**Background**
People who film themselves, teach or take video calls move about, and a phone on a fixed stand loses them. We want a face-tracking phone stand for the desk: it finds the user's face and turns the phone after it. It must work with whatever app is open, so it cannot rely on software in the phone.

**Goals**
- Hold a phone of up to 250 g, 65 to 85 mm wide and up to 165 mm long, upright or sideways.
- Turn all the way round, without an end stop, at 45 degrees a second.
- Follow a face from 0.5 to 3 m away. At 0.5 m the face may be 450 mm above the table.
- Let the user tilt the screen 15 degrees up or down.
- Run for 3 hours without a lead, and charge from 5 V through USB Type-C. Power in use: 1.9 W.
- Stay standing when any point of the screen is tapped with 1 N.
- Survive a user who pulls the empty phone holder wide open between both hands, with 100 N.
- Switch off for certain, even if its software hangs.

**Constraints**
- 50,000 a year, at a factory cost of no more than 14 euros.
- At most 125 mm across and 200 mm tall without a phone, and at most 320 g.
- It stands on a desk or screws onto a tripod (1/4-20 UNC, ISO 1222) with a plate of up to 60 mm.
- Dry indoor use.
- We are a maker of phone and camera accessories with machining, sheet-metal work, plastic and rubber moulding, painting, printing for prototypes and electronics assembly. Regular suppliers offer castings, extrusions, turned and headed parts, springs, die cutting, circuit boards and small drives.

---

**What the phone asks of the stand**

A 250 g phone weighs 2.45 N and sits high. A 165 mm phone held upright reaches about 240 mm above the table, so a 1 N tap at its top edge gives 240 N·mm of tipping moment. That sets the foot. With a foot of 30 mm radius, the stand itself would have to weigh about 430 g, which breaks the 320 g limit. So I use width before ballast: the foot takes nearly all of the drum's underside.

Turning asks little torque but good bearings. Drum and sideways phone have about 0.001 kg m² of inertia. Reaching 45 degrees a second (0.79 rad/s) in 0.3 s takes 0.0026 N·m, and with seal and grease drag I estimate 0.006 N·m.

**The whole drum turns**

The stand needs its own camera, since it cannot use the phone's. One layout is a fixed drum with a turning arm. A camera in the drum would then lose a face that walks behind it, and a camera on the arm needs leads through an endless joint, which means a slip ring. I turn the whole drum instead, on a low foot hidden beneath it. Camera, board, cell and motor ride together and no wire crosses the joint. Once the arm is set, the camera looks the way the phone does, so the picture itself closes the control loop, without encoder or home switch. The price is that a charging lead winds round the drum.

**Motor and pan bearing**

A hobby servo has end stops, and a DC gearmotor with an encoder adds cost for a position the camera already gives. I take a 5 V can stepper with its own 64:1 train. It gives 0.034 N·m from rest and 0.018 N·m at full speed, three times the need. It sits shaft down, with the shaft on the pan axis. The shaft's 3 mm flats are pressed into the foot's hub, 0.08 mm tight, so the motor walks round its own shaft.

A plain sliding ring of 40 mm radius would drag with about 4.7 N × 0.2 × 40 mm = 0.038 N·m, more than the motor has. So one sealed 6803 ball bearing, 17 × 26 × 5 mm, carries weight and tipping moment. Crush ribs standing 0.15 mm into each ring take up moulding tolerance. A stamped steel retainer holds the inner ring and the motor carrier holds the outer one.

**Packing the drum**

Three hours at 1.9 W is 5.7 Wh. One 18650 cell of 1.8 Ah holds 6.7 Wh and comes as a protected pack. With its sleeve it is 69 mm long and lies beside the motor; its far corners are 49.5 mm from the axis, inside a room of 52.1 mm. That leads to a drum of 110 mm.

One FR4 board wraps round the motor from lens to port and carries everything on its top side. The button toggles a latch that cuts the motor supply and the processor's regulator without asking the software.

**Seam, lens and shells**

The shells are ABS, moulded and painted. The seam rises in a tongue to the lens's centre, so the lens barrel drops into forked ribs of the lower shell and the upper shell closes over it. The 2 megapixel camera has a 120 degree lens. The barrel's light cone runs down to a 4.6 mm aperture at about 60 degrees each way.

**Foot and tripod**

The foot is 88.4 mm across and runs with 0.8 mm clearance in a well of the lower shell. Alone, it would let a full-length phone lighter than about 230 g tip at a 1 N tap. So a stamped steel ring, 108 mm across and 0.5 mm thick, is glued under it, and a 0.5 mm rubber sole under the ring. The ring adds 22 g and puts the tipping edge 53.5 mm from the axis; the drum hides it and clears it by 0.8 mm. Screwing it onto a tripod by turning the drum would load the gears, so fingers turn the foot itself by four notches in its rim, which ring and sole leave open. The notches start 36 mm from the axis, outside a 60 mm plate, and also let the driver reach the shell screws. The tripod plate pulls up against a central boss, so the screw does not dish the foot into its running gap. The same brass insert serves the tripod thread and the arm's screw.

**Arm and ball joint**

A flat 1/4-20 screw, turned with a coin, squeezes the arm's foot onto the deck. A knob would be handier, but one 12 mm tall, with the ball 140 mm above the table, stops an upright phone over about 115 mm before it is 15 degrees down. The screw's head is only 2.6 mm high, and the ball sits at 157.5 mm. A phone 165 mm long and 9 mm thick, tilted 15 degrees down, then reaches 82.5 × cos 15° + 31.1 × sin 15° = 87.7 mm below the ball and clears the head by 1.9 mm.

The ABS arm is 27 mm wide with a 3.2 mm web. Phone, clamp and a 1 N push from behind give about 260 N·mm at its root; over 27 × 3.2² / 6 = 46 mm³ that is 5.7 MPa.

A hinge would tilt the phone but not turn it from upright to sideways. A 17 mm ball does both. The phone's centre lies 26 mm in front of it, a moment of 0.064 N·m. Six sprung fingers on the clamp's back snap over the ball, and a nut with a 20 degree cone closes them. I estimate 0.3 N·m of friction for 0.5 N·m on the nut. The nut does not touch the ball, so turning the phone does not loosen it.

**One jaw slides**

Two geared jaws would centre every phone but add a rack pair and a second slide. For cost, one jaw is part of the housing and the other slides 29 mm, opening from 61 to 90 mm. A coil spring of 0.6 mm wire has a rate of 81,500 × 0.6⁴ / (8 × 5.8³ × 31.5) = 0.215 N/mm. It presses a 65 mm phone with 6.3 N and an 85 mm one with 10.6 N. Holding 2.45 N between two pads at 6.3 N needs a friction of only 0.19, which rubber gives. Two pegs in the housing stop the jaw. At 50 N each, pressed at mid-height, they see about 14 MPa.

**Processes at 50,000 a year**

That number pays for moulds, so all rigid plastic pieces are moulded except the lens window. Clamp parts are PC-ABS for toughness, and the ball stud is glass-filled nylon. The ball nut's thread is three short lugs, so its mould needs no unscrewing core. Flat rubber, foam and window are die cut; the arm's steel screw and the spring rod are cold headed.

**Assembly and service**

The lower shell goes over the foot's hub, then bearing, retainer, carrier and motor. Button, board and cell follow, then the camera in its barrel. The camera's flex is left with a loop so that it can be plugged in after the barrel is seated. Motor (five leads) and cell (three) have keyed plugs. The upper shell closes with four screws from below. Board and cell come out again past the motor. The clamp snaps on last.

**Check against the brief**

- Phone weight and width: met. 250 g takes 0.064 of the ball's estimated 0.3 N·m. Pads open from 61 to 90 mm. An 85 mm phone sits 12 mm off centre, since only one jaw moves. Sideways, the fixed jaw must point down, or the opened jaw meets the arm at about 15 degrees of downward tilt.
- Length: met. A 165 mm phone held upright at its middle ends about 10 mm above the arm's foot.
- Endless turning at 45 degrees a second: met on torque, 0.018 N·m against 0.006, but only without a charging lead, which winds up: the software must hold the drum still while one is plugged in. About 3 degrees of gear backlash remain, and a blocked motor skips steps until the camera corrects it.
- Tracking range: to be tested. A face 450 mm up at 0.5 m asks about 43 degrees of upward view; I expect 36 to 46. Unless the camera's data show more than 43, the barrel must tilt it upward. How many pixels a face fills at 3 m is still to be worked out.
- Tilt: met. Sideways it is 20 degrees each way. Upright, a 165 mm phone held at its middle tilts 20 degrees up and about 17 down, where it meets the arm.
- Three hours, 1.9 W: to be tested. 6.7 Wh gives 3.5 hours before losses, which may take 14% at most and must be added up for the converters. Charging from 5 V through the USB Type-C socket, at 0.25 A, takes over seven hours.
- 1 N tap: met with a 250 g phone, which tips at (2.45 × 70.1 + 2.78 × 53.5) / 240 = 1.3 N. The lightest phone of full length that stays up weighs (240 − 2.78 × 53.5) / 70.1 = 1.3 N, or about 133 g; a lighter one would tip, but I know of none that long. A push from behind at the top edge tips the stand with a 250 g phone at just under 1 N. A 1 N tap at the end of a sideways phone twists the drum with 0.08 N·m, more than the motor's 0.034 N·m, and may turn it; the motor's supplier must say whether its gears bear that.
- 100 N on the jaw: to be tested. The stops see 14 MPa at mid-height, and about twice that if pressed at their tips. A pull at the jaws' ends also pries at the face plate's 1.7 mm screws, whose hold must be calculated first.
- Certain switch-off: to be tested. The latch does not depend on the software.
- Size: met with the clamp untilted, 110 mm across against 125. It is 178 mm tall with the clamp level and 199 mm with it turned for a sideways phone, the jaw shut by its spring. Left turned and also tilted up by more than about 3 degrees, the empty clamp passes 200 mm, and reaches about 206 mm at full tilt. That miss stays open: a ball 6 mm lower would cost the long phone its downward tilt, so the buyer must say whether 200 mm may count with the clamp level; no answer is in yet.
- Mass: met, 283 g of 320.
- Tripod: met, 1/4-20 with plates up to 60 mm, inside the ring's 64 mm opening.
- Dry indoor use: met. Only the bearing is sealed.
- Cost: not costed against the 14 euros; parts and assembly must be priced before release. The stepper without encoder, the single sliding jaw, the shared insert and the lugged nut serve it.

design.py (build123d, millimetres) builds the pieces and their assembly, and ends with product, the parts list, where each made piece names the folder of its shop programs. Its other words: bodies: what moves as one, the first standing still; joins: how the copies of a body hold; joints: a tree, each at 0 in the pose drawn; after: joints that move first; holds_by: the pair that keeps a setting, or hand, or load; stops: copies that meet at the end of a range; followers: pushed along until they touch; springs: their two ends; cables: drawn only; order: each copy with the way it comes from, and how far; show: about six seconds of the product at work; comes_out: pulls right out; yearly: how many are made in a year; spec: the ratings, loads, sizes and flows of such a product; turn: leaves its place by turning; lead: screwed in along its way; drives: what moves each axis; tools: tool points with their payload. Part 1 of 2:

FILE: design.py
"""Face-tracking phone stand: a drum with a camera turns on a hidden foot and carries an arm with a phone clamp."""
import functools
import math

from build123d import *


DRAFT = 0.6  # least draft of moulded faces
WALL = 1.7  # shell wall

# Drum
DRUM_R = 55  # at the crease
DRUM_TAPER = 5.1
BOTTOM_Z = 1.8  # clears the foot's steel ring
BOTTOM_R = 46  # where the flat underside ends
CREASE_Z = 8.5
SEAM_Z = 12.5
SEAM_GAP = 0.3
SHOULDER_Z = 56
COVE = (47, 57.6)
DECK_R = 45.3
DECK_Z = 61.5
TOP_ROUNDS = (2, 6, 2.5)  # shoulder, cove, deck
LENS_TONGUE = (21.2, 30.5, 3, 5.5)  # half width at mid height, top, lean of the flanks, corner radius
SIDE_TONGUE = (11.8, 20.5, 11, 4)
LIP_H = 2  # lap joint behind the seam
REBATE = 1  # the upper shell's wall beside the lip
ROOM_R = 52.1  # inside of the lower shell
TONGUE_ROOM_R = 51.2  # inside of the lens tongue and of the port wall
LENS_Z = LENS_TONGUE[1]
LENS_BOSS_R = (8, 10.8)  # face, foot
LENS_BOSS_Y = (-54.5, -51.7)
LIGHT_HOLE_D, LIGHT_HOLE_Z = 1.5, 17.5
NOTCH_X, NOTCH_W, NOTCH_DEPTH = -13, 1, 1.1

# Arm and its screw
ARM_W = 27
ARM_T = 4.2  # over the ribs
ARM_WEB = 3.2
ARM_LEAN = 5
ARM_HEEL, ARM_TOE = 17.4, -14.4
ARM_FOOT_T = 3.8
RIB_PITCH, RIB_W, RIB_FLANK = 6, 1.4, 12
EDGE_RIB_X = 11.4  # inner edge of the two outer ribs
GUSSETS = ((8.5, 7.6), (4.5, 4.3))  # length and height: outer, inner
ARM_HOLE = 6.6  # clears the 1/4-20 screw
ARM_SCREW_L, ARM_SCREW_HEAD, COIN_SLOT = 10.6, (14, 2.6), (2, 1.3)  # so flat that a long phone tilts down over it

# Clamp, about the middle of its face: x along it, y to the rear
CLAMP_Y, CLAMP_Z = -12, 157.5  # a 165 mm phone tilts 15 degrees down above the arm's screw
CLAMP_HALF, CLAMP_H = 30.7, 32
BULGE_H, BULGE_X = 40, (19.1, 12.9)
CLAMP_DEPTH, CLAMP_EDGE_DEPTH = 11.8, 8.4  # the back is an arc through these
RECESS_X, RECESS_WALL = 13.5, 1.2  # the bulge's four flanks are hollow, between face plate and back
PLATE_T = 1.4
OVAL = (35.4, 25.6)
OVAL_T, OVAL_SUNK = 1, 0.4  # it stands proud, and the phone leans on it
JAW_IN, JAW_OUT = 34.1, 38.7  # inner and outer face at the root
JAW_TIP = (34.7, 37.4)
JAW_REACH, JAW_CORNER = 18.5, 8
JAW_H = (32.3, 30.4)  # root, tip
RAIL_X = 33  # the two rails beside the pad
RIDGE_Y, RIDGE_H, RIDGE_L = -2.8, 2.4, 31
PAD_X, PAD_H, PAD_ROUND = 30.5, 27.6, 0.7
PAD_Y = (-0.8, -17)
PLUG_D, PLUG_T = 8.4, 1
SPRING_Y = 6.8

# Lens barrel
BEZEL_D, BEZEL_Y = 14.5, -54.8
BEZEL_STEP = (13, 0.2)  # diameter and depth of the ring inside its rim
WINDOW_D, WINDOW_T, WINDOW_DEPTH = 10, 0.5, 0.4
APERTURE_D = 4.6

# Screws for plastics: diameter and length
SMALL_SCREW, SHORT_SCREW, SHELL_SCREW, BALL_SCREW, MOTOR_SCREW = (1.7, 4.5), (2.2, 6.5), (2.2, 9.5), (2.9, 9.5), (2.9, 8)
PILOT = 0.8  # cored hole over screw diameter
QUARTER_D, QUARTER_PITCH = 6.35, 1.27  # 1/4-20 UNC, the tripod thread of ISO 1222
INSERT_D, INSERT_L, INSERT_DEPTH = 8.6, 8.5, 7.6  # blind, moulded in

# Foot and pan bearing
FOOT_R, FOOT_T, FOOT_RIB_Z = 44.2, 1.6, 4.6
TRIPOD_BOSS_R, TRIPOD_Z = 12, 0.3  # a tripod's plate is drawn against this boss
GRIP_R, GRIP_AT = 8, 44  # four notches in the rim: fingers turn the foot onto a tripod by them, and the shell screws pass through them
SPOKES, SPOKE_W, FOOT_RIM_W = 12, 1.2, 1.4
FOOT_RING_R, FOOT_RING_T = (32, 54), 0.5  # steel: it widens the foot beneath the drum, and weighs it down
SOLE_R, SOLE_T, SOLE_INSET = (32.5, 53.5), 0.5, 0.4
FOOT_Z = SOLE_T + FOOT_RING_T  # the foot's underside
FOOT_GAP = 0.8
WELL_R, WELL_Z = FOOT_R + FOOT_GAP, FOOT_RIB_Z + FOOT_GAP  # the recess in the lower shell that hides the foot
WELL_CONE_R = (21, 13.4)  # between these the well rises to the bearing, and the spokes with it
BEARING_BORE, BEARING_D, BEARING_W = 17, 26, 5  # 6803
BEARING_Z = 10.5
BEARING_TOP = BEARING_Z + BEARING_W
BEARING_NIP = 0.25  # hub and housing end this far under the rings, so that retainer and carrier bear on the rings
SEAT_TOP = BEARING_TOP - BEARING_NIP
SEAT_PLAY, CRUSH_RIBS, CRUSH_RIB_D, CRUSH = 0.1, 6, 1.2, 0.15  # the seats clear the rings, which are pressed onto undrafted ribs
INNER_LAND_D, OUTER_LAND_D = 19.4, 23.6  # shoulders that touch one ring only
HUB_SCREW_R, RETAINER_T, RETAINER_HOLE = 5.8, 1.2, 5.5

# Motor, carrier and cell, in a frame that is turned by BAY_TURN
BAY_TURN = 45
MOTOR_Z = 20.8  # the face of its ears
CAN_D, CAN_H, CAN_OFFSET = 28, 19, 8
EAR_PITCH, EAR_W, EAR_T, EAR_HOLE = 35, 7, 0.8, 4.2
SHAFT_D, SHAFT_L, SHAFT_FLATS, SHAFT_FLATS_L = 5, 10, 3, 6
SHAFT_PRESS = 0.08  # the foot's socket is this much tighter than the flats
WIRE_BOX_W, WIRE_BOX_OUT = 14.6, 17
CARRIER_HALF, CARRIER_FRONT = 21.3, (-10.2, -23)  # half width; its corners at the ears and at the front post
CARRIER_T, CARRIER_POST_R, EAR_BOSS_Z = 1.6, 18.6, 12.9
CARRIER_ANGLES = (30, 150, 270)
POST_D = 5
CELL_D, CELL_L, CELL_Y = 18.5, 69, 26.2  # 18650 with its protection board and sleeve
CELL_PAD = (30, 10, 3)  # squeezed by 30%
CELL_Z = WELL_Z + WALL + 0.7 * CELL_PAD[2] + CELL_D / 2
CELL_TOP = CELL_Z + CELL_D / 2
CELL_CLAMP_T, CELL_POSTS = 1.8, ((-7, 13.8), (7, 13.8))
TOWER_R, TOWER_D, TOWER_BORE, TOWER_Z = 41, 8.4, 6, 48.5
TOWER_SEAT_Z = TOWER_Z - 1.6
FLOOR_RIBS = ((0, 37.4), (30, 21.6), (150, 21.6), (180, 37.4), (210, 30), (270, 37.4), (330, 27))  # angle and end; they tie the bearing to the towers, and bear the board

# Board and what stands on it
BOARD_Z, BOARD_T = 12, 1.6
BOARD_TOP = BOARD_Z + BOARD_T
BOARD_R = 50.3
BOARD_BAY = ((22.3, 20), (22.3, -10.7), (8.3, -20.9), (8.3, -26))  # cut-out round carrier and motor, so that it lifts out past them
BOARD_X, BOARD_Y = (-22, 49), (-44.6, 20)  # its edge lies 0.6 behind the pressed button
BOARD_HOLES = ((-18, -39.5), (17.5, -41), (43, -16), (42.5, 15.5))
BOARD_HOLE_D = 2.4
BOARD_SLIDE = 1.2  # it is pushed sideways by this, into the port
USB_AT, USB_SHELL = (48.6, 4), (8.94, 3.16, 6.8)  # USB Type-C receptacle: width, height, length
PORT_Z = BOARD_TOP + USB_SHELL[1] / 2
PORT_RECESS = (12.8, 7)  # takes the largest USB Type-C plug grip, 12.35 x 6.5
SWITCH_AT, SWITCH_TIP, SWITCH_TRAVEL = (47.15, -7), 2.75, 0.3
BUTTON_D, BUTTON_L, BUTTON_FLANGE = 4.4, 2.7, (6.6, 1)
DISH_X, DISH_D, DISH_FLARE = 53.2, 5.6, 40  # the button lies flush in this dish, out of the way of a hand that holds the drum
BUTTON_GAP = round(TONGUE_ROOM_R - BUTTON_FLANGE[1] - SWITCH_AT[0] - SWITCH_TIP, 2)  # free stroke, so that no tolerance holds the switch shut
FLEX_SOCKET_AT = (0, -37.2)
MOTOR_SOCKET = dict(at=(33.2, -10), turn=90, ways=5, pitch=2.5, body=(14.9, -3.4, 2.35, 7), pin=0.64, hole=0.95)  # JST XH
CELL_SOCKET = dict(at=(29, 15.5), turn=0, ways=3, pitch=2, body=(7.9, -2.8, 1.7, 6), pin=0.5, hole=0.75)  # JST PH
LED_Y = -42.8
PIPE_W, PIPE_PEGS, PIPE_PEG_D, PIPE_BAR_Z = 2.2, (-4.3, -8.7), 1.6, (1.5, 3)

# Camera, from the bezel's face rearward
CAMERA_W, CAMERA_LENS_D, CAMERA_L, CAMERA_BASE = 8.5, 7, 7.6, 3.4
CAMERA_FRONT, LENS_GAP = 2.6, 0.4  # so near the window that the bezel passes 60 degrees each way; nothing touches the lens
APERTURE_LAND = 0.25  # the light cone runs down to this edge, outside the lens's field
CAMERA_BACK = CAMERA_FRONT + CAMERA_L
CAMERA_PAD = (8, 8, 1.5)  # foam, squeezed by a third; it presses the camera's base onto its shoulder
BARREL_L = CAMERA_BACK + 1
WING_AT, WING_T, WING_HALF, WING_UP, WING_DOWN = 5.6, 1.6, 11.4, 6, 8
FORK_X, FORK_W, FORK_BACK, FORK_PRESS = 10.4, 1.7, -44.9, 0.08  # two ribs in each shell, whose slots are this much tighter than the wings
CAP_SCREW_X, CAP_T = 7.3, 1.1
FLEX_T, FLEX_W, FLEX_END_W, FLEX_LOOP_Z = 0.2, 6, 12.5, 50
FLEX_SLOT_Y = FLEX_SOCKET_AT[1] - 0.7

# Ball joint, about the ball's centre, toward the arm
BALL_D = 17
BALL_Y = 21.5  # behind the clamp's face
STEM_D, STEM_END = 8.4, 9.1
SPIGOT_W, SPIGOT_L = 5.6, 2.6
BALL_SCREW_SEAT = 13.7
CUP_D, CUP_RIM = 21, 3.9  # a collet, whose fingers reach past the ball's equator
FINGERS, SLIT_W, SLIT_Z = 6, 1.8, -8.5
LIP_D, SEAT_D, SEAT_BORE = 16, 14.4, 10.8  # the fingers' lips snap over the ball, and wedge it into the seat
CONE_ANGLE, NUT_CONE_Z = 20, 2.3  # the nut's cone bears on the fingers' tips, and clears the ball
CUP_PITCH, CUP_TURNS, CUP_THREAD_Z = 2, 3.5, -7.9  # a coarse moulded thread, and where it starts
TOOTH_H, TOOTH_TIP, TOOTH_FLANK, TOOTH_PLAY = 1, 0.4, 30, 0.15
NUT_D, NUT_Z, NUT_MOUTH = 26.8, (-9, 5.3), 17.4
NUT_LUGS, NUT_LUG_SPAN = (180, 300, 420), 80  # degrees along the thread; all three stay wholly in it for two turns of loosening

# Inside of the clamp
CLAMP_WALL, TROUGH_H, SLIDE_PLAY = 1.6, 28, 0.2
PLATE_PAD_Y = 2
CLAMP_SCREWS = [(x, z) for x in (-10.5, 10.5) for z in (-16.9, 16.9)]
CLAMP_POST_D, CLAMP_POST_Y, CLAMP_SCREW_Y = 3.7, 5.1, 6.1
JAW_TRAVEL, STOP_T = 29, 3.2
BULKHEAD_X = (23.6, 25.4)
TONGUE_END, STOP_FACE, SPRING_SEAT = 23.2, 20.8, 21.6
BAY_FLOOR_Y, SIDE_BAY = 3.65, (4.7, 12.3)
SPRING_FLOOR_Y, SPRING_BAY = 3.2, 7
ROD_D, ROD_PITCH, ROD_THREAD, ROD_BLANK_D = 3, 0.5, 6.5, 2.7  # M3 at the tip only
ROD_L, ROD_HEAD_X, ROD_HEAD, ROD_SOCKET = 63, -32.8, (6.2, 2.4), (2, 1.4)
ROD_LEAD_IN = 1.2  # leads the head into the jaw's bore as the jaw shuts
SPRING_D, SPRING_WIRE, SPRING_COILS, SPRING_FREE = 6.4, 0.6, 31.5, 79.5
SPRING_FITTED = SPRING_SEAT - ROD_HEAD_X
JAW_BORE, PLUG_SKIRT = 6.9, 2
TENON_X, TENON_Y, TENON_H = 36.4, (-3, -12.5), 20  # the pad is glued to the jaw, and its tenon takes the phone's drag
TENON_SQUEEZE = 0.1  # on each side


def tan(degrees):
    return math.tan(math.radians(degrees))


def polar(radius, angle):
    return radius * math.cos(math.radians(angle)), radius * math.sin(math.radians(angle))


def drum_r(z):
    return DRUM_R - (z - CREASE_Z) * tan(DRUM_TAPER)


def arm_back(z):
    """The y of the arm's back, z above its sole."""
    return ARM_HEEL + z * tan(ARM_LEAN)


def peg(d, z0, z1, mode=Mode.ADD, draft=DRAFT):
    """A round post or cored hole, d across at z0, that narrows toward z1."""
    radii = (d / 2, d / 2 - abs(z1 - z0) * tan(draft))
    with Locations((0, 0, (z0 + z1) / 2)):
        if draft:
            Cone(*(radii if z1 > z0 else radii[::-1]), abs(z1 - z0), mode=mode)
        else:
            Cylinder(d / 2, abs(z1 - z0), mode=mode)


def bore(d, z0, z1):
    peg(d, z0, z1, Mode.SUBTRACT, 0)


def pilot(screw, mouth, floor):
    """A drafted cored hole in which a screw cuts its own thread."""
    peg(PILOT * screw[0] + abs(floor - mouth) * tan(DRAFT) / 2, mouth, floor, Mode.SUBTRACT)


def block(x, y, z, mode=Mode.ADD):
    """A box between two limits on each axis."""
    with Locations(tuple(sum(limits) / 2 for limits in (x, y, z))):
        Box(*(abs(b - a) for a, b in (x, y, z)), mode=mode)


def rounded(corners, plane=Plane.XY):
    """A sketch through corners (u, v) or (u, v, radius)."""
    with BuildSketch(plane) as outline:
        turn = sum(a[0] * b[1] - a[1] * b[0] for a, b in zip(corners, [*corners[1:], corners[0]]))
        Polygon(*[c[:2] for c in (corners if turn > 0 else corners[::-1])], align=None)
        for u, v, radius in (c for c in corners if len(c) == 3):
            fillet(outline.vertices().sort_by_distance((u, v, 0))[0], radius)
    return outline.sketch


def both_sides(corners):
    """The corners for u > 0, followed by their mirror images."""
    return [*corners, *[(-c[0], *c[1:]) for c in corners[::-1]]]


def above_and_below(corners):
    """The corners for v > 0, followed by their mirror images."""
    return [*corners, *[(c[0], -c[1], *c[2:]) for c in corners[::-1]]]


def oblong(us, vs, plane=Plane.XY, radius=0):
    """A rectangle between two limits each way."""
    return rounded([(u, v, radius) if radius else (u, v) for u, v in ((us[0], vs[0]), (us[1], vs[0]), (us[1], vs[1]), (us[0], vs[1]))], plane)


def level(z):
    return Plane.XY.offset(z)


def across(y):
    """The plane of x and z at y; it faces the front."""
    return Plane.XZ.offset(-y)


def rearward(x, y, z):
    """A place whose own z points to the rear."""
    return Location((x, y, z), (-90, 0, 0))


def ring_of(radius, angles, turn=0):
    return [polar(radius, angle + turn) for angle in angles]


TOWERS = ring_of(TOWER_R, (0, 90, 180, 270), BAY_TURN)
CARRIER_POSTS = ring_of(CARRIER_POST_R, CARRIER_ANGLES, BAY_TURN)
HUB_SCREWS = ring_of(HUB_SCREW_R, (90, 210, 330), BAY_TURN)
GRIPS = ring_of(GRIP_AT, (0, 90, 180, 270), BAY_TURN)
TRIPOD_SOCKET, DECK_SOCKET = Location((0, 0, TRIPOD_Z), (180, 0, 0)), Location((0, 0, DECK_Z))
EARS = [(side * EAR_PITCH / 2, -CAN_OFFSET) for side in (-1, 1)]


@functools.cache
def drum_skin():
    """The drum's outside as one solid, with the boss round the lens."""
    shoulder, cove, deck = TOP_ROUNDS
    wall = rounded([(0, CREASE_Z), (DRUM_R, CREASE_Z), (drum_r(SHOULDER_Z), SHOULDER_Z, shoulder), (*COVE, cove), (DECK_R, DECK_Z, deck), (0, DECK_Z)])
    with BuildPart() as boss:
        (face_r, foot_r), (face_y, foot_y) = LENS_BOSS_R, LENS_BOSS_Y
        with BuildSketch(Plane.XY.offset(LENS_Z)) as flank:
            with BuildLine():
                Polyline((foot_r, foot_y), (foot_r, foot_y + 2), (0, foot_y + 2), (0, face_y), (face_r - 0.8, face_y))
                edge = TangentArc((face_r - 0.8, face_y), (face_r + 0.6, face_y + 0.9), tangent=(1, 0))
                TangentArc(edge @ 1, (foot_r, foot_y), tangent=edge % 1)
            make_face()
        revolve(flank.sketch, Axis((0, 0, LENS_Z), (0, -1, 0)), 90)
        extrude(flank.sketch, amount=LENS_Z - CREASE_Z - 1, dir=(tan(1.5), -tan(1), -1))
        block((0, 1), (face_y - 1, foot_y + 2), (CREASE_Z + 1, LENS_Z))
        mirror(about=Plane.YZ)
        crown = -face_y - 0.15  # the boss's face is crowned like the drum, and runs out into its wall
        peg(2 * (crown + LENS_Z * tan(1)), 0, DECK_Z, Mode.INTERSECT, 1)
    with BuildPart() as skin:
        with BuildSketch(Plane.XZ):
            with BuildLine():
                Polyline((DRUM_R, CREASE_Z), (0, CREASE_Z), (0, BOTTOM_Z), (BOTTOM_R, BOTTOM_Z))
                TangentArc((BOTTOM_R, BOTTOM_Z), (DRUM_R, CREASE_Z), tangent=(1, 0))
            make_face()
            add(wall)
        revolve(axis=Axis.Z)
        add(boss.part)
    return skin.part


def tongue(sizes, grow, base):
    """A tongue of the lower shell seen from outside, grown all round."""
    half, top, lean, corner = sizes
    run = (top - SEAM_Z) / 2 * tan(lean)
    seam, end = SEAM_Z + grow, half + run + corner + 0.5
    return both_sides([(end, base), (end - 0.2, seam), (half + run + grow, seam, corner - grow), (half - run + grow, top + grow, corner + grow)])


@functools.cache
def below_seam(grow):
    """All that lies on the lower shell's side of the wavy seam."""
    with BuildPart() as region:
        block((-60, 60), (-60, 60), (0, SEAM_Z + grow))
        extrude(rounded(tongue(LENS_TONGUE, grow, 1), Plane.XZ), amount=60)
        extrude(rounded(tongue(SIDE_TONGUE, grow, 1), Plane.YZ), amount=60, both=True)
    return region.part


def clamp_back(inset=0, bulge=False):
    """The clamp's section in y and z, out to its arched back; behind the bulge the back runs on flat."""
    sag = CLAMP_DEPTH - CLAMP_EDGE_DEPTH
    radius = ((CLAMP_H / 2) ** 2 + sag ** 2) / (2 * sag)
    with BuildSketch(Plane.YZ) as section:
        with Locations(Location((CLAMP_DEPTH - radius, 0), 180)):
            Circle(radius - inset)
        if bulge:
            Rectangle(2 * (CLAMP_EDGE_DEPTH - inset), 2 * BULGE_H)
    return section.sketch


def clamp_outline(y, left, right):
    """The clamp's face, with the bulge in its middle."""
    shoulder, crest = BULGE_X
    bulge = both_sides([(shoulder, CLAMP_H / 2), (crest, BULGE_H / 2, 7)])
    return rounded(above_and_below([(right, CLAMP_H / 2), *bulge, (left, CLAMP_H / 2)]), across(y))


def jaw_side():
    """A jaw seen from the end of the clamp."""
    half_root, half_tip = JAW_H[0] / 2, JAW_H[1] / 2
    upper = [(CLAMP_DEPTH + 1, half_root - (CLAMP_DEPTH + 1) * tan(DRAFT)), (0, half_root, 80), (-JAW_REACH, half_tip, JAW_CORNER)]
    return rounded(above_and_below(upper), Plane.YZ)


@functools.cache
def jaw_skin():
    """The right jaw with its base, rails and finger ridge; the left one is the same, turned over."""
    rear = CLAMP_DEPTH + 1
    with BuildPart() as jaw:
        with BuildSketch():
            with BuildLine():
                Polyline((JAW_TIP[1], -JAW_REACH - 1), (RAIL_X + 0.4, -JAW_REACH - 1), (RAIL_X, 0), (CLAMP_HALF, 0),
                         (CLAMP_HALF + rear * tan(DRAFT), rear), (JAW_OUT - 0.2, rear))
                ThreePointArc((JAW_OUT - 0.2, rear), (JAW_OUT, 0), (JAW_TIP[1], -JAW_REACH - 1))
            make_face()
        extrude(amount=CLAMP_H, both=True)
        extrude(jaw_side(), amount=50, mode=Mode.INTERSECT)
        extrude(clamp_back(), amount=50, mode=Mode.INTERSECT)
        outer = jaw.faces().sort_by(Axis.X)[-1]
        fillet(outer.edges().filter_by_position(Axis.Y, -JAW_REACH - 1, CLAMP_EDGE_DEPTH), 1.2)
        seat = rounded([(JAW_IN, 0), (JAW_TIP[0], -JAW_REACH - 1), (RAIL_X - 1, -JAW_REACH - 1), (RAIL_X - 1, 0)])
        with BuildPart(mode=Mode.SUBTRACT):
            extrude(seat, amount=CLAMP_H, both=True)
            extrude(rounded(above_and_below([(0, PAD_H / 2 + 0.1), (-JAW_REACH - 1, PAD_H / 2 + 0.3)]), Plane.YZ), amount=50, mode=Mode.INTERSECT)
        crest = JAW_OUT + RIDGE_H
        sweep_r = ((RIDGE_L / 2) ** 2 + RIDGE_H ** 2) / (2 * RIDGE_H)
        ridge = rounded([(crest - 3.2, RIDGE_Y + 1.8), (crest + 0.7, RIDGE_Y, 0.5), (crest - 2, RIDGE_Y - 1.3, 2), (crest - 3.2, RIDGE_Y - 3.4)])
        hub, span = Axis((crest - sweep_r, 0, 0), (0, 1, 0)), math.degrees(math.asin((RIDGE_L / 2 - 0.8) / sweep_r))
        revolve(ridge.rotate(hub, -span), hub, 2 * span)
        extrude(oblong(TENON_Y, (-TENON_H / 2, TENON_H / 2), Plane.YZ.offset(RAIL_X), 1.5), amount=TENON_X - RAIL_X, mode=Mode.SUBTRACT)  # takes the pad
        for cell in ((5.7, 13.8), (-13.8, -5.7)):  # the base is cored from behind
            extrude(oblong((CLAMP_HALF + 1.7, JAW_OUT - 1.8), cell, across(rear), 1), amount=rear - WALL, taper=DRAFT, mode=Mode.SUBTRACT)
    return jaw.part


@functools.cache
def insert_body():
    """The outside of a knurled brass insert, with its waist."""
    with BuildPart() as body:
        with BuildSketch():
            Circle(INSERT_D / 2)
            with PolarLocations(INSERT_D / 2 + 0.1, 12):
                RegularPolygon(0.5, 4, mode=Mode.SUBTRACT)
        extrude(amount=-INSERT_L)
        revolve(oblong((INSERT_D / 2 - 0.5, INSERT_D), (-5.2, -3.2), Plane.XZ), Axis.Z, mode=Mode.SUBTRACT)
    return body.part


def crush_ribs(radius, turn):
    """Ribs in a bearing's seat, each with a lead-in."""
    with PolarLocations(radius, CRUSH_RIBS, turn):
        peg(CRUSH_RIB_D, BEARING_Z, SEAT_TOP - 1.3, draft=0)
        peg(CRUSH_RIB_D, SEAT_TOP - 1.3, SEAT_TOP - 0.5, draft=20)


def notched_disc(radius, notch, z):
    """The outline of the foot, with the four finger notches."""
    with BuildSketch(level(z)) as outline:
        Circle(radius)
        with Locations(*GRIPS):
            Circle(notch, mode=Mode.SUBTRACT)
        fillet([v for v in outline.vertices() if min(abs(v.X), abs(v.Y)) > notch], 1.2)
    return outline.sketch


def make_foot():
    """Stands still under the drum. Its hub carries the bearing and keys the motor's shaft."""
    socket_floor = MOTOR_Z - SHAFT_L - 0.6
    seat = BEARING_BORE / 2 - SEAT_PLAY
    land = INNER_LAND_D / 2
    plate = FOOT_Z + FOOT_T
    with BuildPart() as foot:
        extrude(notched_disc(FOOT_R, GRIP_R, FOOT_Z), amount=FOOT_RIB_Z - FOOT_Z, taper=1)
        with BuildPart(mode=Mode.SUBTRACT):
            peg(2 * (FOOT_R - FOOT_RIM_W), FOOT_RIB_Z, plate, draft=1)
            with Locations(*GRIPS):
                peg(2 * (GRIP_R + FOOT_RIM_W), plate, FOOT_RIB_Z, Mode.SUBTRACT, 1)
        hub = rounded([(0, TRIPOD_Z), (TRIPOD_BOSS_R, TRIPOD_Z), (TRIPOD_BOSS_R + 2, FOOT_Z), (TRIPOD_BOSS_R + 2, plate), (land + 0.1, plate, 1), (land, BEARING_Z),
                       (seat + 0.03, BEARING_Z), (seat - 0.02, SEAT_TOP - 0.4), (seat - 0.4, SEAT_TOP), (0, SEAT_TOP)], Plane.XZ)
        revolve(hub, Axis.Z)
        crush_ribs((BEARING_BORE - CRUSH_RIB_D) / 2 + CRUSH, BAY_TURN + 15)
        revolve(rounded([(6.3, 0), (8.1, 0), (7.95, 7.8), (6.45, 7.8)], Plane.XZ), Axis.Z, mode=Mode.SUBTRACT)
        for angle in range(0, 360, 60):
            extrude(Rot(0, 0, BAY_TURN + angle) * oblong((5.5, 8.8), (-SPOKE_W / 2, SPOKE_W / 2), level(8)), amount=TRIPOD_Z - 8, taper=DRAFT)
        with BuildPart():
            crest = BEARING_Z - WALL - FOOT_GAP
            for angle in range(0, 360, 360 // SPOKES):
                end = (FOOT_R if angle % 90 else GRIP_AT - GRIP_R) - FOOT_RIM_W / 2
                extrude(Rot(0, 0, BAY_TURN + angle) * oblong((land - 0.5, end), (-SPOKE_W / 2, SPOKE_W / 2), level(plate - 0.2)), amount=crest - plate + 0.2, taper=DRAFT)
            slope = rounded([(0, 0), (FOOT_R, 0), (FOOT_R, FOOT_RIB_Z), (WELL_CONE_R[0] - 0.2, FOOT_RIB_Z), (WELL_CONE_R[1] - 0.2, crest), (0, crest)], Plane.XZ)
            revolve(slope, Axis.Z, mode=Mode.INTERSECT)
        with Locations(TRIPOD_SOCKET):
            add(insert_body(), mode=Mode.SUBTRACT)
        with BuildSketch(level(SEAT_TOP)):  # keys the shaft by its two flats, without play
            Circle(SHAFT_D / 2 + 0.15)
            Rectangle(2 * SHAFT_D, SHAFT_FLATS - SHAFT_PRESS, rotation=BAY_TURN, mode=Mode.INTERSECT)
        extrude(amount=socket_floor - SEAT_TOP, mode=Mode.SUBTRACT)
        chamfer([e for e in foot.edges().group_by(Axis.Z)[-1] if (e @ 0.5 - Vector(0, 0, SEAT_TOP)).length < SHAFT_D], 0.5)
        with Locations(*HUB_SCREWS):
            pilot(SHORT_SCREW, SEAT_TOP, BEARING_TOP + RETAINER_T - SHORT_SCREW[1] - 0.7)
        with Locations(*ring_of(5.4, (30, 150, 270), BAY_TURN)):
            peg(3.2, SEAT_TOP, socket_floor + 0.6, Mode.SUBTRACT, 1)
    return foot.part


def pierced_ring(radii, z0, z1, inset=0):
    """A flat ring under the foot, open below the four finger notches."""
    with BuildPart() as ring:
        peg(2 * radii[1], z0, z1, draft=0)
        bore(2 * radii[0], z0, z1)
        with BuildPart(mode=Mode.SUBTRACT):
            with Locations(*GRIPS):
                peg(2 * (GRIP_R + inset), z0, z1, draft=0)
            peg(2 * (WELL_R + inset), z0, z1, Mode.INTERSECT, 0)
    return ring.part


def make_foot_ring():
    return pierced_ring(FOOT_RING_R, SOLE_T, FOOT_Z)


def make_sole_ring():
    return pierced_ring(SOLE_R, 0, SOLE_T, SOLE_INSET)


def make_retainer():
    """Clamps the bearing's inner ring on the hub."""
    with BuildPart() as retainer:
        peg(INNER_LAND_D, 0, RETAINER_T, draft=0)
        bore(RETAINER_HOLE, 0, RETAINER_T)
        with Locations(*HUB_SCREWS):
            bore(SHORT_SCREW[0] + 0.2, 0, RETAINER_T)
    return retainer.part


@functools.cache
def lower_room():
    """The room in the lower shell; the wall is thicker behind the lens tongue and the port, which lean inward outside."""
    floor, well, top = BOTTOM_Z + WALL, WELL_Z + WALL, LENS_Z + 1
    lean = (top - floor) * tan(DRAFT)
    with BuildPart() as room:
        section = rounded([(0, BEARING_Z), (WELL_CONE_R[1] + 0.4, BEARING_Z), (WELL_CONE_R[0] + 0.2, well), (WELL_R + WALL - 0.1, well, 1), (WELL_R + WALL + 0.1, floor + 0.1, 0.6),
                           (ROOM_R - 0.1, floor + 1.8, 3), (ROOM_R - 0.1 + lean, top), (0, top)], Plane.XZ)
        revolve(section, Axis.Z)
        with BuildPart(mode=Mode.SUBTRACT):
            extrude(rounded(both_sides([(27.5, floor), (27, top)]), Plane.XZ), amount=60)
            peg(2 * (TONGUE_ROOM_R + lean), top, floor, Mode.SUBTRACT)
        wall_x = TONGUE_ROOM_R - (PORT_Z - BUTTON_FLANGE[0] / 2 - floor) * tan(DRAFT)
        extrude(rounded([(wall_x, floor), (60, floor), (60, top), (wall_x + lean, top)], Plane.XZ), amount=15, both=True, mode=Mode.SUBTRACT)
    return room.part


def wing_slot(mouth, floor):
    """The slot for the lens barrel's wings in a shell's two ribs, with its lead-in."""
    front = BEZEL_Y + WING_AT + FORK_PRESS / 2
    back = front + WING_T - FORK_PRESS
    throat = mouth + math.copysign(1, floor - mouth)
    slot = rounded([(front, floor), (back, floor), (back, throat), (back + 0.5, mouth), (front - 0.3, mouth), (front, throat)], Plane.YZ)
    extrude(slot, amount=FORK_X + FORK_W, both=True, mode=Mode.SUBTRACT)


def make_lower_shell():
    """Origin: on the floor, on the pan axis."""
    floor = BOTTOM_Z + 1
    bay = Rot(0, 0, BAY_TURN)
    with BuildPart() as shell:
        add(drum_skin())
        add(below_seam(0), mode=Mode.INTERSECT)
        lip_r = drum_r(SEAM_Z) - REBATE - 0.15
        peg(2 * lip_r + 0.1, SEAM_Z - 0.5, SEAM_Z + LIP_H, draft=DRUM_TAPER)
        add(lower_room(), mode=Mode.SUBTRACT)

        # bearing housing, and the posts of carrier and board
        peg(BEARING_D + 2 * WALL + 0.6, WELL_Z, SEAT_TOP)
        for angle, end in FLOOR_RIBS:
            extrude(Rot(0, 0, BAY_TURN + angle) * oblong((BEARING_D / 2 + 0.5, end), (-0.6, 0.6), level(WELL_Z)), amount=BOARD_Z - WELL_Z, taper=DRAFT)
        with Locations(*CARRIER_POSTS):
            peg(POST_D + 0.2, WELL_Z, BEARING_TOP)  # level with the outer ring, so that the carrier lies flat
            pilot(SHORT_SCREW, BEARING_TOP, BEARING_TOP + CARRIER_T - SHORT_SCREW[1] - 1.3)
        with Locations(*BOARD_HOLES):
            peg(POST_D, floor, BOARD_Z)
            pilot(SHORT_SCREW, BOARD_Z, BOARD_TOP - SHORT_SCREW[1] - 0.55)

        # saddles and end stops of the cell
        for side in (-1, 1):
            with BuildPart():
                extrude(bay * oblong((side * 22, side * 23.3), (CELL_Y - 10, CELL_Y + 10), level(floor)), amount=CELL_Z - 4 - floor, taper=DRAFT)
                with Locations(bay * Location((0, CELL_Y, CELL_Z), (0, 90, 0))):
                    Cylinder(CELL_D / 2 + 0.35, CELL_L, mode=Mode.SUBTRACT)
            extrude(bay * oblong((side * (CELL_L / 2 + 0.4), side * (CELL_L / 2 + 1.8)), (CELL_Y - 5, CELL_Y + 4), level(floor)), amount=CELL_Z - 3 - floor, taper=DRAFT)

        # forked ribs that take the wings of the lens barrel
        with BuildPart():
            for x in (-FORK_X, FORK_X):
                extrude(oblong((x - FORK_W / 2, x + FORK_W / 2), (-DRUM_R, FORK_BACK), level(floor)), amount=LENS_Z - floor, taper=0.55)
            add(lower_room(), mode=Mode.INTERSECT)
            wing_slot(LENS_Z, LENS_Z - WING_DOWN)

        # towers for the four shell screws
        with Locations(*TOWERS):
            peg(TOWER_D, floor, TOWER_Z + 1)
            peg(TOWER_BORE, BOTTOM_Z, TOWER_SEAT_Z, Mode.SUBTRACT)
            bore(SHELL_SCREW[0] + 0.3, TOWER_SEAT_Z, TOWER_Z)
            peg(POST_D + 0.35, TOWER_Z + 1, TOWER_Z, Mode.SUBTRACT, 5)

        # the foot's well and the bearing's seat
        seat = BEARING_D / 2 + SEAT_PLAY
        revolve(rounded([(0, 0), (WELL_R + 0.2, 0), (WELL_R, WELL_Z, 0.5), (WELL_CONE_R[0], WELL_Z), (WELL_CONE_R[1], BEARING_Z - WALL), (OUTER_LAND_D / 2, BEARING_Z - WALL),
                         (OUTER_LAND_D / 2, BEARING_Z), (seat, BEARING_Z), (seat + 0.05, SEAT_TOP - 0.4), (seat + 0.4, SEAT_TOP), (0, SEAT_TOP)], Plane.XZ), Axis.Z, mode=Mode.SUBTRACT)
        crush_ribs((BEARING_D + CRUSH_RIB_D) / 2 - CRUSH, BAY_TURN)

        # lens seat and the two openings for the lights
        with Locations(rearward(0, BEZEL_Y, LENS_Z)):
            bore(BEZEL_D + 0.3, -1, WING_AT)
            peg(BEZEL_D + 2, 0, 1, Mode.SUBTRACT, 45)
        with Locations(rearward(0, BEZEL_Y, LIGHT_HOLE_Z)):
            bore(LIGHT_HOLE_D, -1, WING_AT)
        block((NOTCH_X - NOTCH_W / 2, NOTCH_X + NOTCH_W / 2), (-DRUM_R, -48), (LENS_Z - NOTCH_DEPTH, LENS_Z), Mode.SUBTRACT)

        # USB Type-C port and button hole in the right tongue
        for x, size in ((TONGUE_ROOM_R - 1, (USB_SHELL[0] + 0.6, USB_SHELL[1] + 0.6)), (TONGUE_ROOM_R + 0.95, PORT_RECESS)):
            with BuildSketch(Plane.YZ.offset(x)):
                with Locations((USB_AT[1], PORT_Z)):
                    RectangleRounded(*size, 0.45 * size[1])
            extrude(amount=6, mode=Mode.SUBTRACT)
        with Locations(Location((0, SWITCH_AT[1], PORT_Z), (0, 90, 0))):
            bore(BUTTON_D + 0.5, TONGUE_ROOM_R - 1, DRUM_R + 1)
            peg(DISH_D, DISH_X, DRUM_R, Mode.SUBTRACT, -DISH_FLARE)
    return shell.part


def make_upper_shell():
    """Origin: on the floor, on the pan axis."""
    ceiling = DECK_Z - WALL
    rebate_top = SEAM_Z + LIP_H + SEAM_GAP
    with BuildPart() as shell:
        add(drum_skin())
        add(below_seam(SEAM_GAP), mode=Mode.SUBTRACT)
        shoulder_z = SHOULDER_Z - 0.67 * WALL
        room = rounded([(0, SEAM_Z), (drum_r(SEAM_Z) - REBATE, SEAM_Z), (drum_r(rebate_top) - REBATE, rebate_top), (drum_r(rebate_top) - WALL, rebate_top),
                        (drum_r(shoulder_z) - WALL, shoulder_z, 0.8), (COVE[0] - 0.75 * WALL, COVE[1] - 0.78 * WALL, 6), (DECK_R - 0.65 * WALL, ceiling, 1), (0, ceiling)], Plane.XZ)
        revolve(room, Axis.Z, mode=Mode.SUBTRACT)
        with Locations(rearward(0, BEZEL_Y, LENS_Z)):
            bore(BEZEL_D + 0.3, -1, WING_AT + 1)

        # forked ribs that hold the lens barrel's wings from above
        with BuildPart():
            mouth = LENS_Z + 2 * SEAM_GAP
            for x in (-FORK_X, FORK_X):
                extrude(oblong((x - FORK_W / 2, x + FORK_W / 2), (-DRUM_R, FORK_BACK), level(ceiling)), amount=mouth - ceiling, taper=0.55)
            revolve(room, Axis.Z, mode=Mode.INTERSECT)
            wing_slot(mouth, LENS_Z + WING_UP)

        # boss for the 1/4-20 insert, deck ribs and screw posts
        peg(INSERT_D + 5, ceiling, DECK_Z - INSERT_L - WALL)
        for angle in range(0, 360, 45):
            length = TOWER_R - 1.5 if (angle - BAY_TURN) % 90 == 0 else 24
            extrude(Rot(0, 0, angle) * oblong((5, length), (-0.55, 0.55), level(ceiling)), amount=-4.5, taper=DRAFT)
        with Locations(DECK_SOCKET):
            add(insert_body(), mode=Mode.SUBTRACT)
        with Locations(*TOWERS):
            peg(POST_D + 0.2, ceiling, TOWER_Z)
            pilot(SHELL_SCREW, TOWER_Z, ceiling - 1)
    return shell.part


def make_carrier():
    """Holds the motor by its ears and clamps the bearing's outer ring. Origin: on the floor, on the pan axis."""
    top = BEARING_TOP + CARRIER_T
    corner = POST_D / 2 + 1.1
    with BuildPart() as carrier:
        outline = [*both_sides([(CARRIER_HALF, CARRIER_FRONT[0], corner), (CARRIER_HALF, CELL_Y - CELL_D / 2 - 0.4, corner)]), (0, CARRIER_FRONT[1], corner)]
        extrude(rounded(outline, level(BEARING_TOP)), amount=CARRIER_T)
        with Locations(*CELL_POSTS):
            peg(POST_D, top, CELL_TOP)
            pilot(SHORT_SCREW, CELL_TOP, top + 1)
        bore(OUTER_LAND_D, 0, top)
        with Locations(*ring_of(CARRIER_POST_R, CARRIER_ANGLES)):
            peg(2 * corner, BEARING_TOP, SEAT_TOP - 1)
            peg(POST_D + 0.4, SEAT_TOP - 1, BEARING_TOP, Mode.SUBTRACT, 5)
            bore(SHORT_SCREW[0] + 0.3, 0, top)
        with Locations(*EARS):
            peg(EAR_W - 0.4, BEARING_TOP, MOTOR_Z)
            peg(EAR_W - 0.4, BEARING_TOP, EAR_BOSS_Z)
            pilot(MOTOR_SCREW, MOTOR_Z, EAR_BOSS_Z)
    return carrier.part


def make_cell_clamp():
    """Presses the cell into its foam pad. Origin: on its underside, on the pan axis."""
    x, y = CELL_POSTS[1]
    with BuildPart() as clamp:
        extrude(oblong((-x - 4, x + 4), (y - 3.2, CELL_Y + 4), radius=2), amount=CELL_CLAMP_T)
        with Locations(*CELL_POSTS):
            bore(SHORT_SCREW[0] + 0.3, 0, CELL_CLAMP_T)
    return clamp.part


def make_cell_pad():
    with BuildPart() as pad:
        with BuildSketch():
            RectangleRounded(*CELL_PAD[:2], 1)
        extrude(amount=CELL_PAD[2])
    return pad.part


def make_lens_barrel():
    """Origin: the middle of its face; z points into the drum and y down."""
    with BuildPart() as barrel:
        peg(BEZEL_D + 0.1, WING_AT, 0)
        chamfer(barrel.edges().sort_by(Axis.Z)[0], 0.3)
        bore(BEZEL_STEP[0], 0, BEZEL_STEP[1])
        wings = rounded(both_sides([(WING_HALF, WING_DOWN, 0.3), (WING_HALF, -WING_UP, 0.3), (7, -WING_UP), (4, -8, 2)]), level(WING_AT))
        extrude(wings, amount=WING_T)
        chamfer(barrel.edges().group_by(Axis.Z)[-1], 0.3)
        peg(BEZEL_D - 0.5, WING_AT + WING_T - 0.5, BARREL_L)
        with Locations((-CAP_SCREW_X, 0), (CAP_SCREW_X, 0)):
            peg(3.9, WING_AT + WING_T, BARREL_L)
            pilot(SMALL_SCREW, BARREL_L, WING_AT + WING_T - 0.2)
        recess = WINDOW_DEPTH + WINDOW_T
        stop = CAMERA_FRONT - LENS_GAP
        light_way = [(0, 0), (WINDOW_D / 2 + 0.15, 0), (WINDOW_D / 2 + 0.15, recess), (WINDOW_D / 2 - 0.9, recess), (APERTURE_D / 2, stop - APERTURE_LAND), (APERTURE_D / 2, stop),
                     (CAMERA_LENS_D / 2 + 0.15, stop), (CAMERA_LENS_D / 2 + 0.25, BARREL_L), (0, BARREL_L)]
        revolve(rounded(light_way, Plane.XZ), Axis.Z, mode=Mode.SUBTRACT)
        half = CAMERA_W / 2 + 0.15
        extrude(oblong((-half, half), (-half, half), level(BARREL_L)), amount=CAMERA_BACK - CAMERA_BASE - BARREL_L, taper=1, mode=Mode.SUBTRACT)
        block((-FLEX_W / 2 - 0.4, FLEX_W / 2 + 0.4), (-BEZEL_D, 0), (CAMERA_BACK - 0.8, BARREL_L), Mode.SUBTRACT)  # way out for the flex
    return barrel.part


def make_lens_window():
    with BuildPart() as window:
        peg(WINDOW_D, 0, WINDOW_T, draft=0)
    return window.part


def make_camera_pad():
    with BuildPart() as pad:
        with BuildSketch():
            RectangleRounded(*CAMERA_PAD[:2], 1)
        extrude(amount=CAMERA_PAD[2])
    return pad.part


def make_camera_cap():
    with BuildPart() as cap:
        extrude(rounded(above_and_below(both_sides([(CAP_SCREW_X + 2.2, 2.2, 1.5), (4.5, 4.4, 1.5)]))), amount=CAP_T)
        with Locations((-CAP_SCREW_X, 0), (CAP_SCREW_X, 0)):
            bore(SMALL_SCREW[0] + 0.2, 0, CAP_T)
    return cap.part


def make_light_pipe():
    """Leads the light of two LEDs to the hole and the notch. Origin: on the board, over the first LED."""
    half = PIPE_W / 2
    with BuildPart() as pipe:
        block((min(PIPE_PEGS) - 1.6, max(PIPE_PEGS) + 1.6), (-half, half), (0, PIPE_BAR_Z[1]))
        block((NOTCH_X, 0), (-half, half), PIPE_BAR_Z)
        for x, z, y in ((0, LIGHT_HOLE_Z, -TONGUE_ROOM_R + 0.3), (NOTCH_X, LENS_Z - NOTCH_DEPTH / 2, -48.8)):
            z -= BOARD_TOP
            extrude(rounded([(-half, 1.2), (half, 1.2), (half, z - half + 0.3), (0.3 - half, z + half), (-half, z + half)], Plane.YZ.offset(x - half)), amount=PIPE_W)
            with Locations(rearward(x, 0, z)):
                peg(PIPE_W - 0.2, -half, y - LED_Y, draft=1.5)
        with Locations(*[(x, 0) for x in PIPE_PEGS]):
            peg(PIPE_PEG_D - 0.2, -BOARD_T - 0.4, 0, draft=0)
        chamfer(pipe.edges().group_by(Axis.Z)[0], 0.3)
    return pipe.part


def make_power_button():
    """Origin: where its flange meets the wall; z points outward."""
    with BuildPart() as button:
        peg(BUTTON_FLANGE[0], -BUTTON_FLANGE[1], 0, draft=0)
        peg(BUTTON_D, 0, BUTTON_L)
        fillet(button.edges().sort_by(Axis.Z)[-1], 0.6)
    return button.part


def board_outline():
    """Wraps round the motor from the lens to the port, with a notch for a tower."""
    with BuildSketch() as outline:
        Circle(BOARD_R)
        add(rounded([(BOARD_X[0], BOARD_Y[0]), (BOARD_X[1], BOARD_Y[0]), (BOARD_X[1], BOARD_Y[1]), (BOARD_Y[1] + 2, BOARD_Y[1]), (BOARD_X[0], BOARD_X[0] - 2)]), mode=Mode.INTERSECT)
        add(oblong((USB_AT[0] - 5, USB_AT[0] + 2.2), (USB_AT[1] - 5.6, USB_AT[1] + 5.6)))
        with Locations(Location((BOARD_SLIDE / 2, 0), BAY_TURN)):
            add(rounded(both_sides(BOARD_BAY)), mode=Mode.SUBTRACT)
        with Locations(Location(TOWERS[3], -BAY_TURN)):
            with Locations((10, 0)):
                SlotCenterToCenter(20, TOWER_D + 2 * BOARD_SLIDE + 0.6, mode=Mode.SUBTRACT)
        fillet(outline.vertices(), 0.55)
    return outline.sketch


def socket_place(socket, z=0):
    return Location((*socket["at"], z), (0, 0, socket["turn"]))


def socket_pins(socket):
    return [((k - (socket["ways"] - 1) / 2) * socket["pitch"], 0) for k in range(socket["ways"])]


USB_LEGS = [(x, y) for x in (-3, 0.8) for y in (-4.32, 4.32)]


def make_main_board():
    with BuildPart() as board:
        extrude(board_outline(), amount=BOARD_T)
        with Locations(*BOARD_HOLES):
            bore(BOARD_HOLE_D, 0, BOARD_T)
        with Locations(*[(x, LED_Y) for x in PIPE_PEGS]):
            bore(PIPE_PEG_D, 0, BOARD_T)
        for socket in (MOTOR_SOCKET, CELL_SOCKET):
            with Locations(socket_place(socket)), Locations(*socket_pins(socket)):
                bore(socket["hole"], 0, BOARD_T)
        with BuildSketch():
            with Locations(USB_AT), Locations(*USB_LEGS):
                SlotOverall(1.2, 0.6)
        extrude(amount=BOARD_T, mode=Mode.SUBTRACT)
    return board.part


def make_arm():
    """Origin: on the sole, in the screw's hole."""
    ball_z = CLAMP_Z - DECK_Z
    top = ball_z + ARM_W / 2
    web_y = arm_back(ARM_FOOT_T) - ARM_WEB
    lean = Plane(origin=(0, ARM_HEEL, 0), x_dir=(1, 0, 0), z_dir=(0, tan(ARM_LEAN), 1))
    root = (ARM_T - ARM_WEB + 0.5) * tan(RIB_FLANK)
    ribs = [(x - RIB_W / 2, x + RIB_W / 2) for x in (-RIB_PITCH, 0, RIB_PITCH)]
    edge_ribs = [(EDGE_RIB_X, ARM_W / 2 + 1), (-ARM_W / 2 - 1, -EDGE_RIB_X)]
    with BuildPart() as arm:
        extrude(rounded([(ARM_TOE, 0), (ARM_HEEL, 0), (arm_back(top), top), (arm_back(top) - ARM_WEB, top), (web_y, ARM_FOOT_T, 2.5), (ARM_TOE + 0.07, ARM_FOOT_T)], Plane.YZ),
                amount=ARM_W / 2 + 1, both=True)
        for spans, (length, height) in zip((edge_ribs, ribs), GUSSETS):
            for a, b in spans:
                extrude(rounded([(a, -ARM_T), (b, -ARM_T), (b + root, 0.5 - ARM_WEB), (a - root, 0.5 - ARM_WEB)], lean), amount=top)
                y = arm_back(ARM_FOOT_T) - ARM_T
                with BuildPart():
                    extrude(rounded([(y - length, ARM_FOOT_T), (y + 2, ARM_FOOT_T), (y + 2, ARM_FOOT_T + height), (y + height * tan(ARM_LEAN), ARM_FOOT_T + height)], Plane.YZ.offset(a - 1)),
                            amount=b - a + 2)
                    extrude(rounded([(a - 0.12, 0), (b + 0.12, 0), (b - 0.02, 13), (a + 0.02, 13)], Plane.XZ), amount=-30, mode=Mode.INTERSECT)
        half_top = ARM_W / 2 - top * tan(DRAFT)
        extrude(rounded(both_sides([(ARM_W / 2, 0), (half_top, top - 1, half_top - 1)]), Plane.XZ), amount=40, both=True, mode=Mode.INTERSECT)
        toe = [e for e in arm.edges() if e.center().Y < ARM_TOE + 0.1 and abs(e.center().X) > ARM_W / 3]
        fillet(toe, 1)
        peg(ARM_HOLE + 0.08, ARM_FOOT_T, 0, Mode.SUBTRACT)
        ball_y = CLAMP_Y + BALL_Y
        with Locations(rearward(0, ball_y, ball_z)):  # seat of the ball stud
            peg(STEM_D + 4, BALL_SCREW_SEAT + 0.5, STEM_END, draft=2)
            block((-SPIGOT_W / 2 - 0.1, SPIGOT_W / 2 + 0.1), (-SPIGOT_W / 2 - 0.1, SPIGOT_W / 2 + 0.1), (0, STEM_END + SPIGOT_L + 0.2), Mode.SUBTRACT)
            bore(BALL_SCREW[0] + 0.3, 0, 20)
            bore(2.1 * BALL_SCREW[0], BALL_SCREW_SEAT, 20)
    return arm.part

def make_arm_screw():
    """A flat 1/4-20 screw that is turned with a coin. Origin: under its head."""
    head_d, head_h = ARM_SCREW_HEAD
    slot_w, slot_depth = COIN_SLOT
    with BuildPart() as screw:
        peg(QUARTER_D, -ARM_SCREW_L, 0, draft=0)
        chamfer(screw.edges().sort_by(Axis.Z)[0], 0.7)
        peg(head_d, 0, head_h, draft=0)
        fillet(screw.edges().sort_by(Axis.Z)[-1], 0.5)
        block((-head_d, head_d), (-slot_w / 2, slot_w / 2), (head_h - slot_depth, head_h + 1), Mode.SUBTRACT)
    return screw.part


def make_ball_stud():
    """Origin: the ball's centre; the stem points along z."""
    with BuildPart() as stud:
        Sphere(BALL_D / 2)
        peg(STEM_D + 0.1, 6, STEM_END, draft=1)
        extrude(oblong((-SPIGOT_W / 2, SPIGOT_W / 2), (-SPIGOT_W / 2, SPIGOT_W / 2), level(STEM_END), 0.5), amount=SPIGOT_L)
        chamfer(stud.edges().group_by(Axis.Z)[-1], 0.3)
        block((-9, 9), (-9, 9), (-9, -6), Mode.SUBTRACT)
        hollow = rounded([(0, -7), (5.1, -7), (4.9, 2, 3), (2, 5), (0, 5)], Plane.XZ)
        revolve(hollow, Axis.Z, mode=Mode.SUBTRACT)
        bore(0.85 * BALL_SCREW[0], 0, 20)
    return stud.part


def thread_stretch(tip_r, root_r, z, start, span):
    """A stretch of the cup's right-hand thread or the nut's; z is its height where the cup's thread starts."""
    half_root = TOOTH_TIP / 2 + abs(root_r - tip_r) * tan(TOOTH_FLANK)
    z += CUP_PITCH * start / 360
    tooth = rounded([(root_r, z - half_root), (tip_r, z - TOOTH_TIP / 2), (tip_r, z + TOOTH_TIP / 2), (root_r, z + half_root)], Plane.XZ)
    with BuildPart() as stretch:
        with BuildLine() as path:
            Helix(CUP_PITCH, CUP_PITCH * span / 360, tip_r, (0, 0, z))
        sweep(tooth, path.line, is_frenet=True)
    return stretch.part.rotate(Axis.Z, 90 + start)


LUG_Z = CUP_THREAD_Z - TOOTH_TIP - (TOOTH_H - TOOTH_PLAY) * tan(TOOTH_FLANK) - 0.01  # the lugs bear under the cup's thread
NUT_THROAT_Z = (CUP_D - NUT_MOUTH) / 2 / tan(CONE_ANGLE)
SLITS = range(30, 390, 360 // FINGERS)


def cone_r(z):
    """The outside of the collet's fingers, beyond the ball's equator."""
    return CUP_D / 2 - z * tan(CONE_ANGLE)


def nut_window(start):
    """The window over a lug, through which the mould forms its flank."""
    middle = start + NUT_LUG_SPAN / 2
    z = LUG_Z + CUP_PITCH * middle / 360
    with BuildPart() as window:
        with BuildSketch(level(z)):
            Circle(CUP_D / 2 + TOOTH_H + TOOTH_PLAY + 0.1)
            Circle(CUP_D / 2 + 0.05, mode=Mode.SUBTRACT)
            add(rounded([(0, 0), *ring_of(NUT_D, (-NUT_LUG_SPAN / 2 - 1, NUT_LUG_SPAN / 2 + 1), 90 + middle)]), mode=Mode.INTERSECT)
        extrude(amount=NUT_Z[1] - z, taper=-DRAFT)
    return window.part


def make_ball_nut():
    """Origin: the ball's centre. Its cone closes the collet's fingers; it touches nothing but the collet, so the clamp turns without turning it."""
    rim, end = NUT_Z
    wide = CUP_D / 2 + TOOTH_H + TOOTH_PLAY
    with BuildPart() as nut:
        section = rounded([(wide + 0.3, rim), (NUT_D / 2, rim), (NUT_D / 2 - 0.15, end, 1.5), (NUT_MOUTH / 2 + 0.3, end), (NUT_MOUTH / 2, NUT_THROAT_Z),
                           (cone_r(NUT_CONE_Z), NUT_CONE_Z), (wide, NUT_CONE_Z), (wide + 0.11, rim + 0.2)], Plane.XZ)
        revolve(section, Axis.Z)
        with PolarLocations(NUT_D / 2 - 0.4, 12):  # finger ribs
            peg(2.2, rim, NUT_CONE_Z, draft=1)
        for start in NUT_LUGS:  # one turn of thread in three lugs, so that it needs no unscrewing core
            add(nut_window(start), mode=Mode.SUBTRACT)
            add(thread_stretch(CUP_D / 2 + TOOTH_PLAY, wide + 0.2, LUG_Z, start, NUT_LUG_SPAN))
    return nut.part


def cored(xs, zs, inset, y, radius=0):
    """A drafted pocket from the clamp's front, at y, back to an arc that follows its back."""
    with BuildPart() as pocket:
        extrude(oblong(xs, zs, across(y), radius), amount=y - CLAMP_DEPTH, taper=DRAFT)
        extrude(clamp_back(inset, bulge=True), amount=50, both=True, mode=Mode.INTERSECT)
    return pocket.part


def slit(angle):
    """The gap between two fingers of the collet."""
    with BuildPart() as gap:
        extrude(Rot(0, 0, angle) * oblong((SEAT_BORE / 2 - 1, CUP_D / 2 + TOOTH_H + 0.5), (-SLIT_W / 2, SLIT_W / 2), level(SLIT_Z)), amount=CUP_RIM - SLIT_Z + 1, taper=-DRAFT)
    return gap.part


@functools.cache
def finger_windows():
    """The room between the ball's seat and each finger, open to the front: through it the mould forms the finger's lip."""
    front = CLAMP_DEPTH - BALL_Y - 4
    lean = -front * tan(DRAFT)
    with BuildPart() as windows:
        revolve(rounded([(SEAT_D / 2 - lean, front), (BALL_D / 2 + 0.03 + lean, front), (BALL_D / 2 + 0.03, 0), (SEAT_D / 2, 0)], Plane.XZ), Axis.Z)
        for angle in SLITS:  # webs that carry the seat
            extrude(Rot(0, 0, angle) * oblong((0.5, CUP_D / 2), (-SLIT_W / 2, SLIT_W / 2), level(SLIT_Z)), amount=front - SLIT_Z, taper=DRAFT, mode=Mode.SUBTRACT)
    return windows.part


def collet():
    """The ball's seat in its ring of sprung fingers. Origin: the ball's centre."""
    floor = CLAMP_DEPTH - BALL_Y
    with BuildPart() as cup:
        section = rounded([(0, floor - 2.5), (CUP_D / 2, floor - 2.5), (CUP_D / 2, 0), (cone_r(CUP_RIM), CUP_RIM), (LIP_D / 2 + 0.15, CUP_RIM), (LIP_D / 2, CUP_RIM - 0.8),
                           (LIP_D / 2, 0), (SEAT_BORE / 2 + 0.2, 0), (SEAT_BORE / 2, floor + 0.05), (0, floor + 0.05)], Plane.XZ)
        revolve(section, Axis.Z)
        for start in range(0, round(360 * CUP_TURNS), 180):
            add(thread_stretch(CUP_D / 2 + TOOTH_H, CUP_D / 2 - 0.1, CUP_THREAD_Z, start, 180))
        Sphere(BALL_D / 2, rotation=(0, 0, SLITS[0]), mode=Mode.SUBTRACT)
        for angle in SLITS:
            add(slit(angle), mode=Mode.SUBTRACT)
    return cup.part


def make_clamp_housing():
    """The clamp's back, with the fixed jaw and the ball's cup. Origin: the middle of the clamp's face."""
    half = TROUGH_H / 2
    nut_end = BULKHEAD_X[1] + 4.2
    with BuildPart() as housing:
        extrude(clamp_outline(PLATE_T, -CLAMP_HALF, CLAMP_HALF + 1), amount=PLATE_T - CLAMP_DEPTH - 0.2, taper=DRAFT)
        extrude(clamp_back(bulge=True), amount=50, both=True, mode=Mode.INTERSECT)
        for x, z in ((1, 1), (1, -1), (-1, 1), (-1, -1)):
            recess = oblong((x * RECESS_X, x * CLAMP_HALF), (z * (CLAMP_H / 2 + 0.05), z * BULGE_H), across(PLATE_T))
            extrude(recess, amount=PLATE_T - CLAMP_EDGE_DEPTH + RECESS_WALL, taper=DRAFT, mode=Mode.SUBTRACT)
        add(jaw_skin())
        extrude(oblong((CLAMP_HALF + 1.7, JAW_OUT - 1.8), (-4.2, 4.2), across(CLAMP_DEPTH), 1), amount=CLAMP_DEPTH - WALL, taper=DRAFT, mode=Mode.SUBTRACT)

        # collet with the thread for the ball nut
        with Locations(rearward(0, BALL_Y, 0)):
            add(collet())
            add(finger_windows(), mode=Mode.SUBTRACT)

        # way for the tongue, with two pegs that end its travel
        add(cored((-CLAMP_HALF - 2, BULKHEAD_X[0]), (-half, half), CLAMP_WALL, PLATE_T), mode=Mode.SUBTRACT)
        stop_x = STOP_FACE - JAW_TRAVEL + 0.03
        for side in (-1, 1):
            with BuildPart():
                extrude(oblong((stop_x - STOP_T, stop_x), (side * (SIDE_BAY[0] + 1), side * (SIDE_BAY[1] - 1)), across(10)), amount=10 - BAY_FLOOR_Y - 0.4, taper=DRAFT)
                extrude(clamp_back(0.5), amount=50, both=True, mode=Mode.INTERSECT)
            add(cored((BULKHEAD_X[1], nut_end), (side * 4.4, side * half), CLAMP_WALL, PLATE_T, 1), mode=Mode.SUBTRACT)
            add(cored((-7.2, 7.2), (side * (half + 1.5), side * (BULGE_H / 2 - 1.5)), CLAMP_WALL, PLATE_T, 1), mode=Mode.SUBTRACT)

        # pocket for the rod's nut and slot for the rod
        add(cored((BULKHEAD_X[1] - 0.06, nut_end), (-2.9, 2.9), CLAMP_WALL, PLATE_T), mode=Mode.SUBTRACT)
        extrude(oblong((BULKHEAD_X[0] - 1, CLAMP_HALF), (-1.7, 1.7), across(PLATE_T)), amount=PLATE_T - SPRING_Y - 1.6, taper=DRAFT, mode=Mode.SUBTRACT)

        with Locations(*[rearward(x, 0, z) for x, z in CLAMP_SCREWS]):
            peg(CLAMP_POST_D + 0.25, PLATE_T, CLAMP_POST_Y, Mode.SUBTRACT)
            bore(SMALL_SCREW[0] + 0.2, CLAMP_POST_Y, CLAMP_SCREW_Y)
            bore(2.1 * SMALL_SCREW[0], CLAMP_SCREW_Y, CLAMP_DEPTH)
    return housing.part
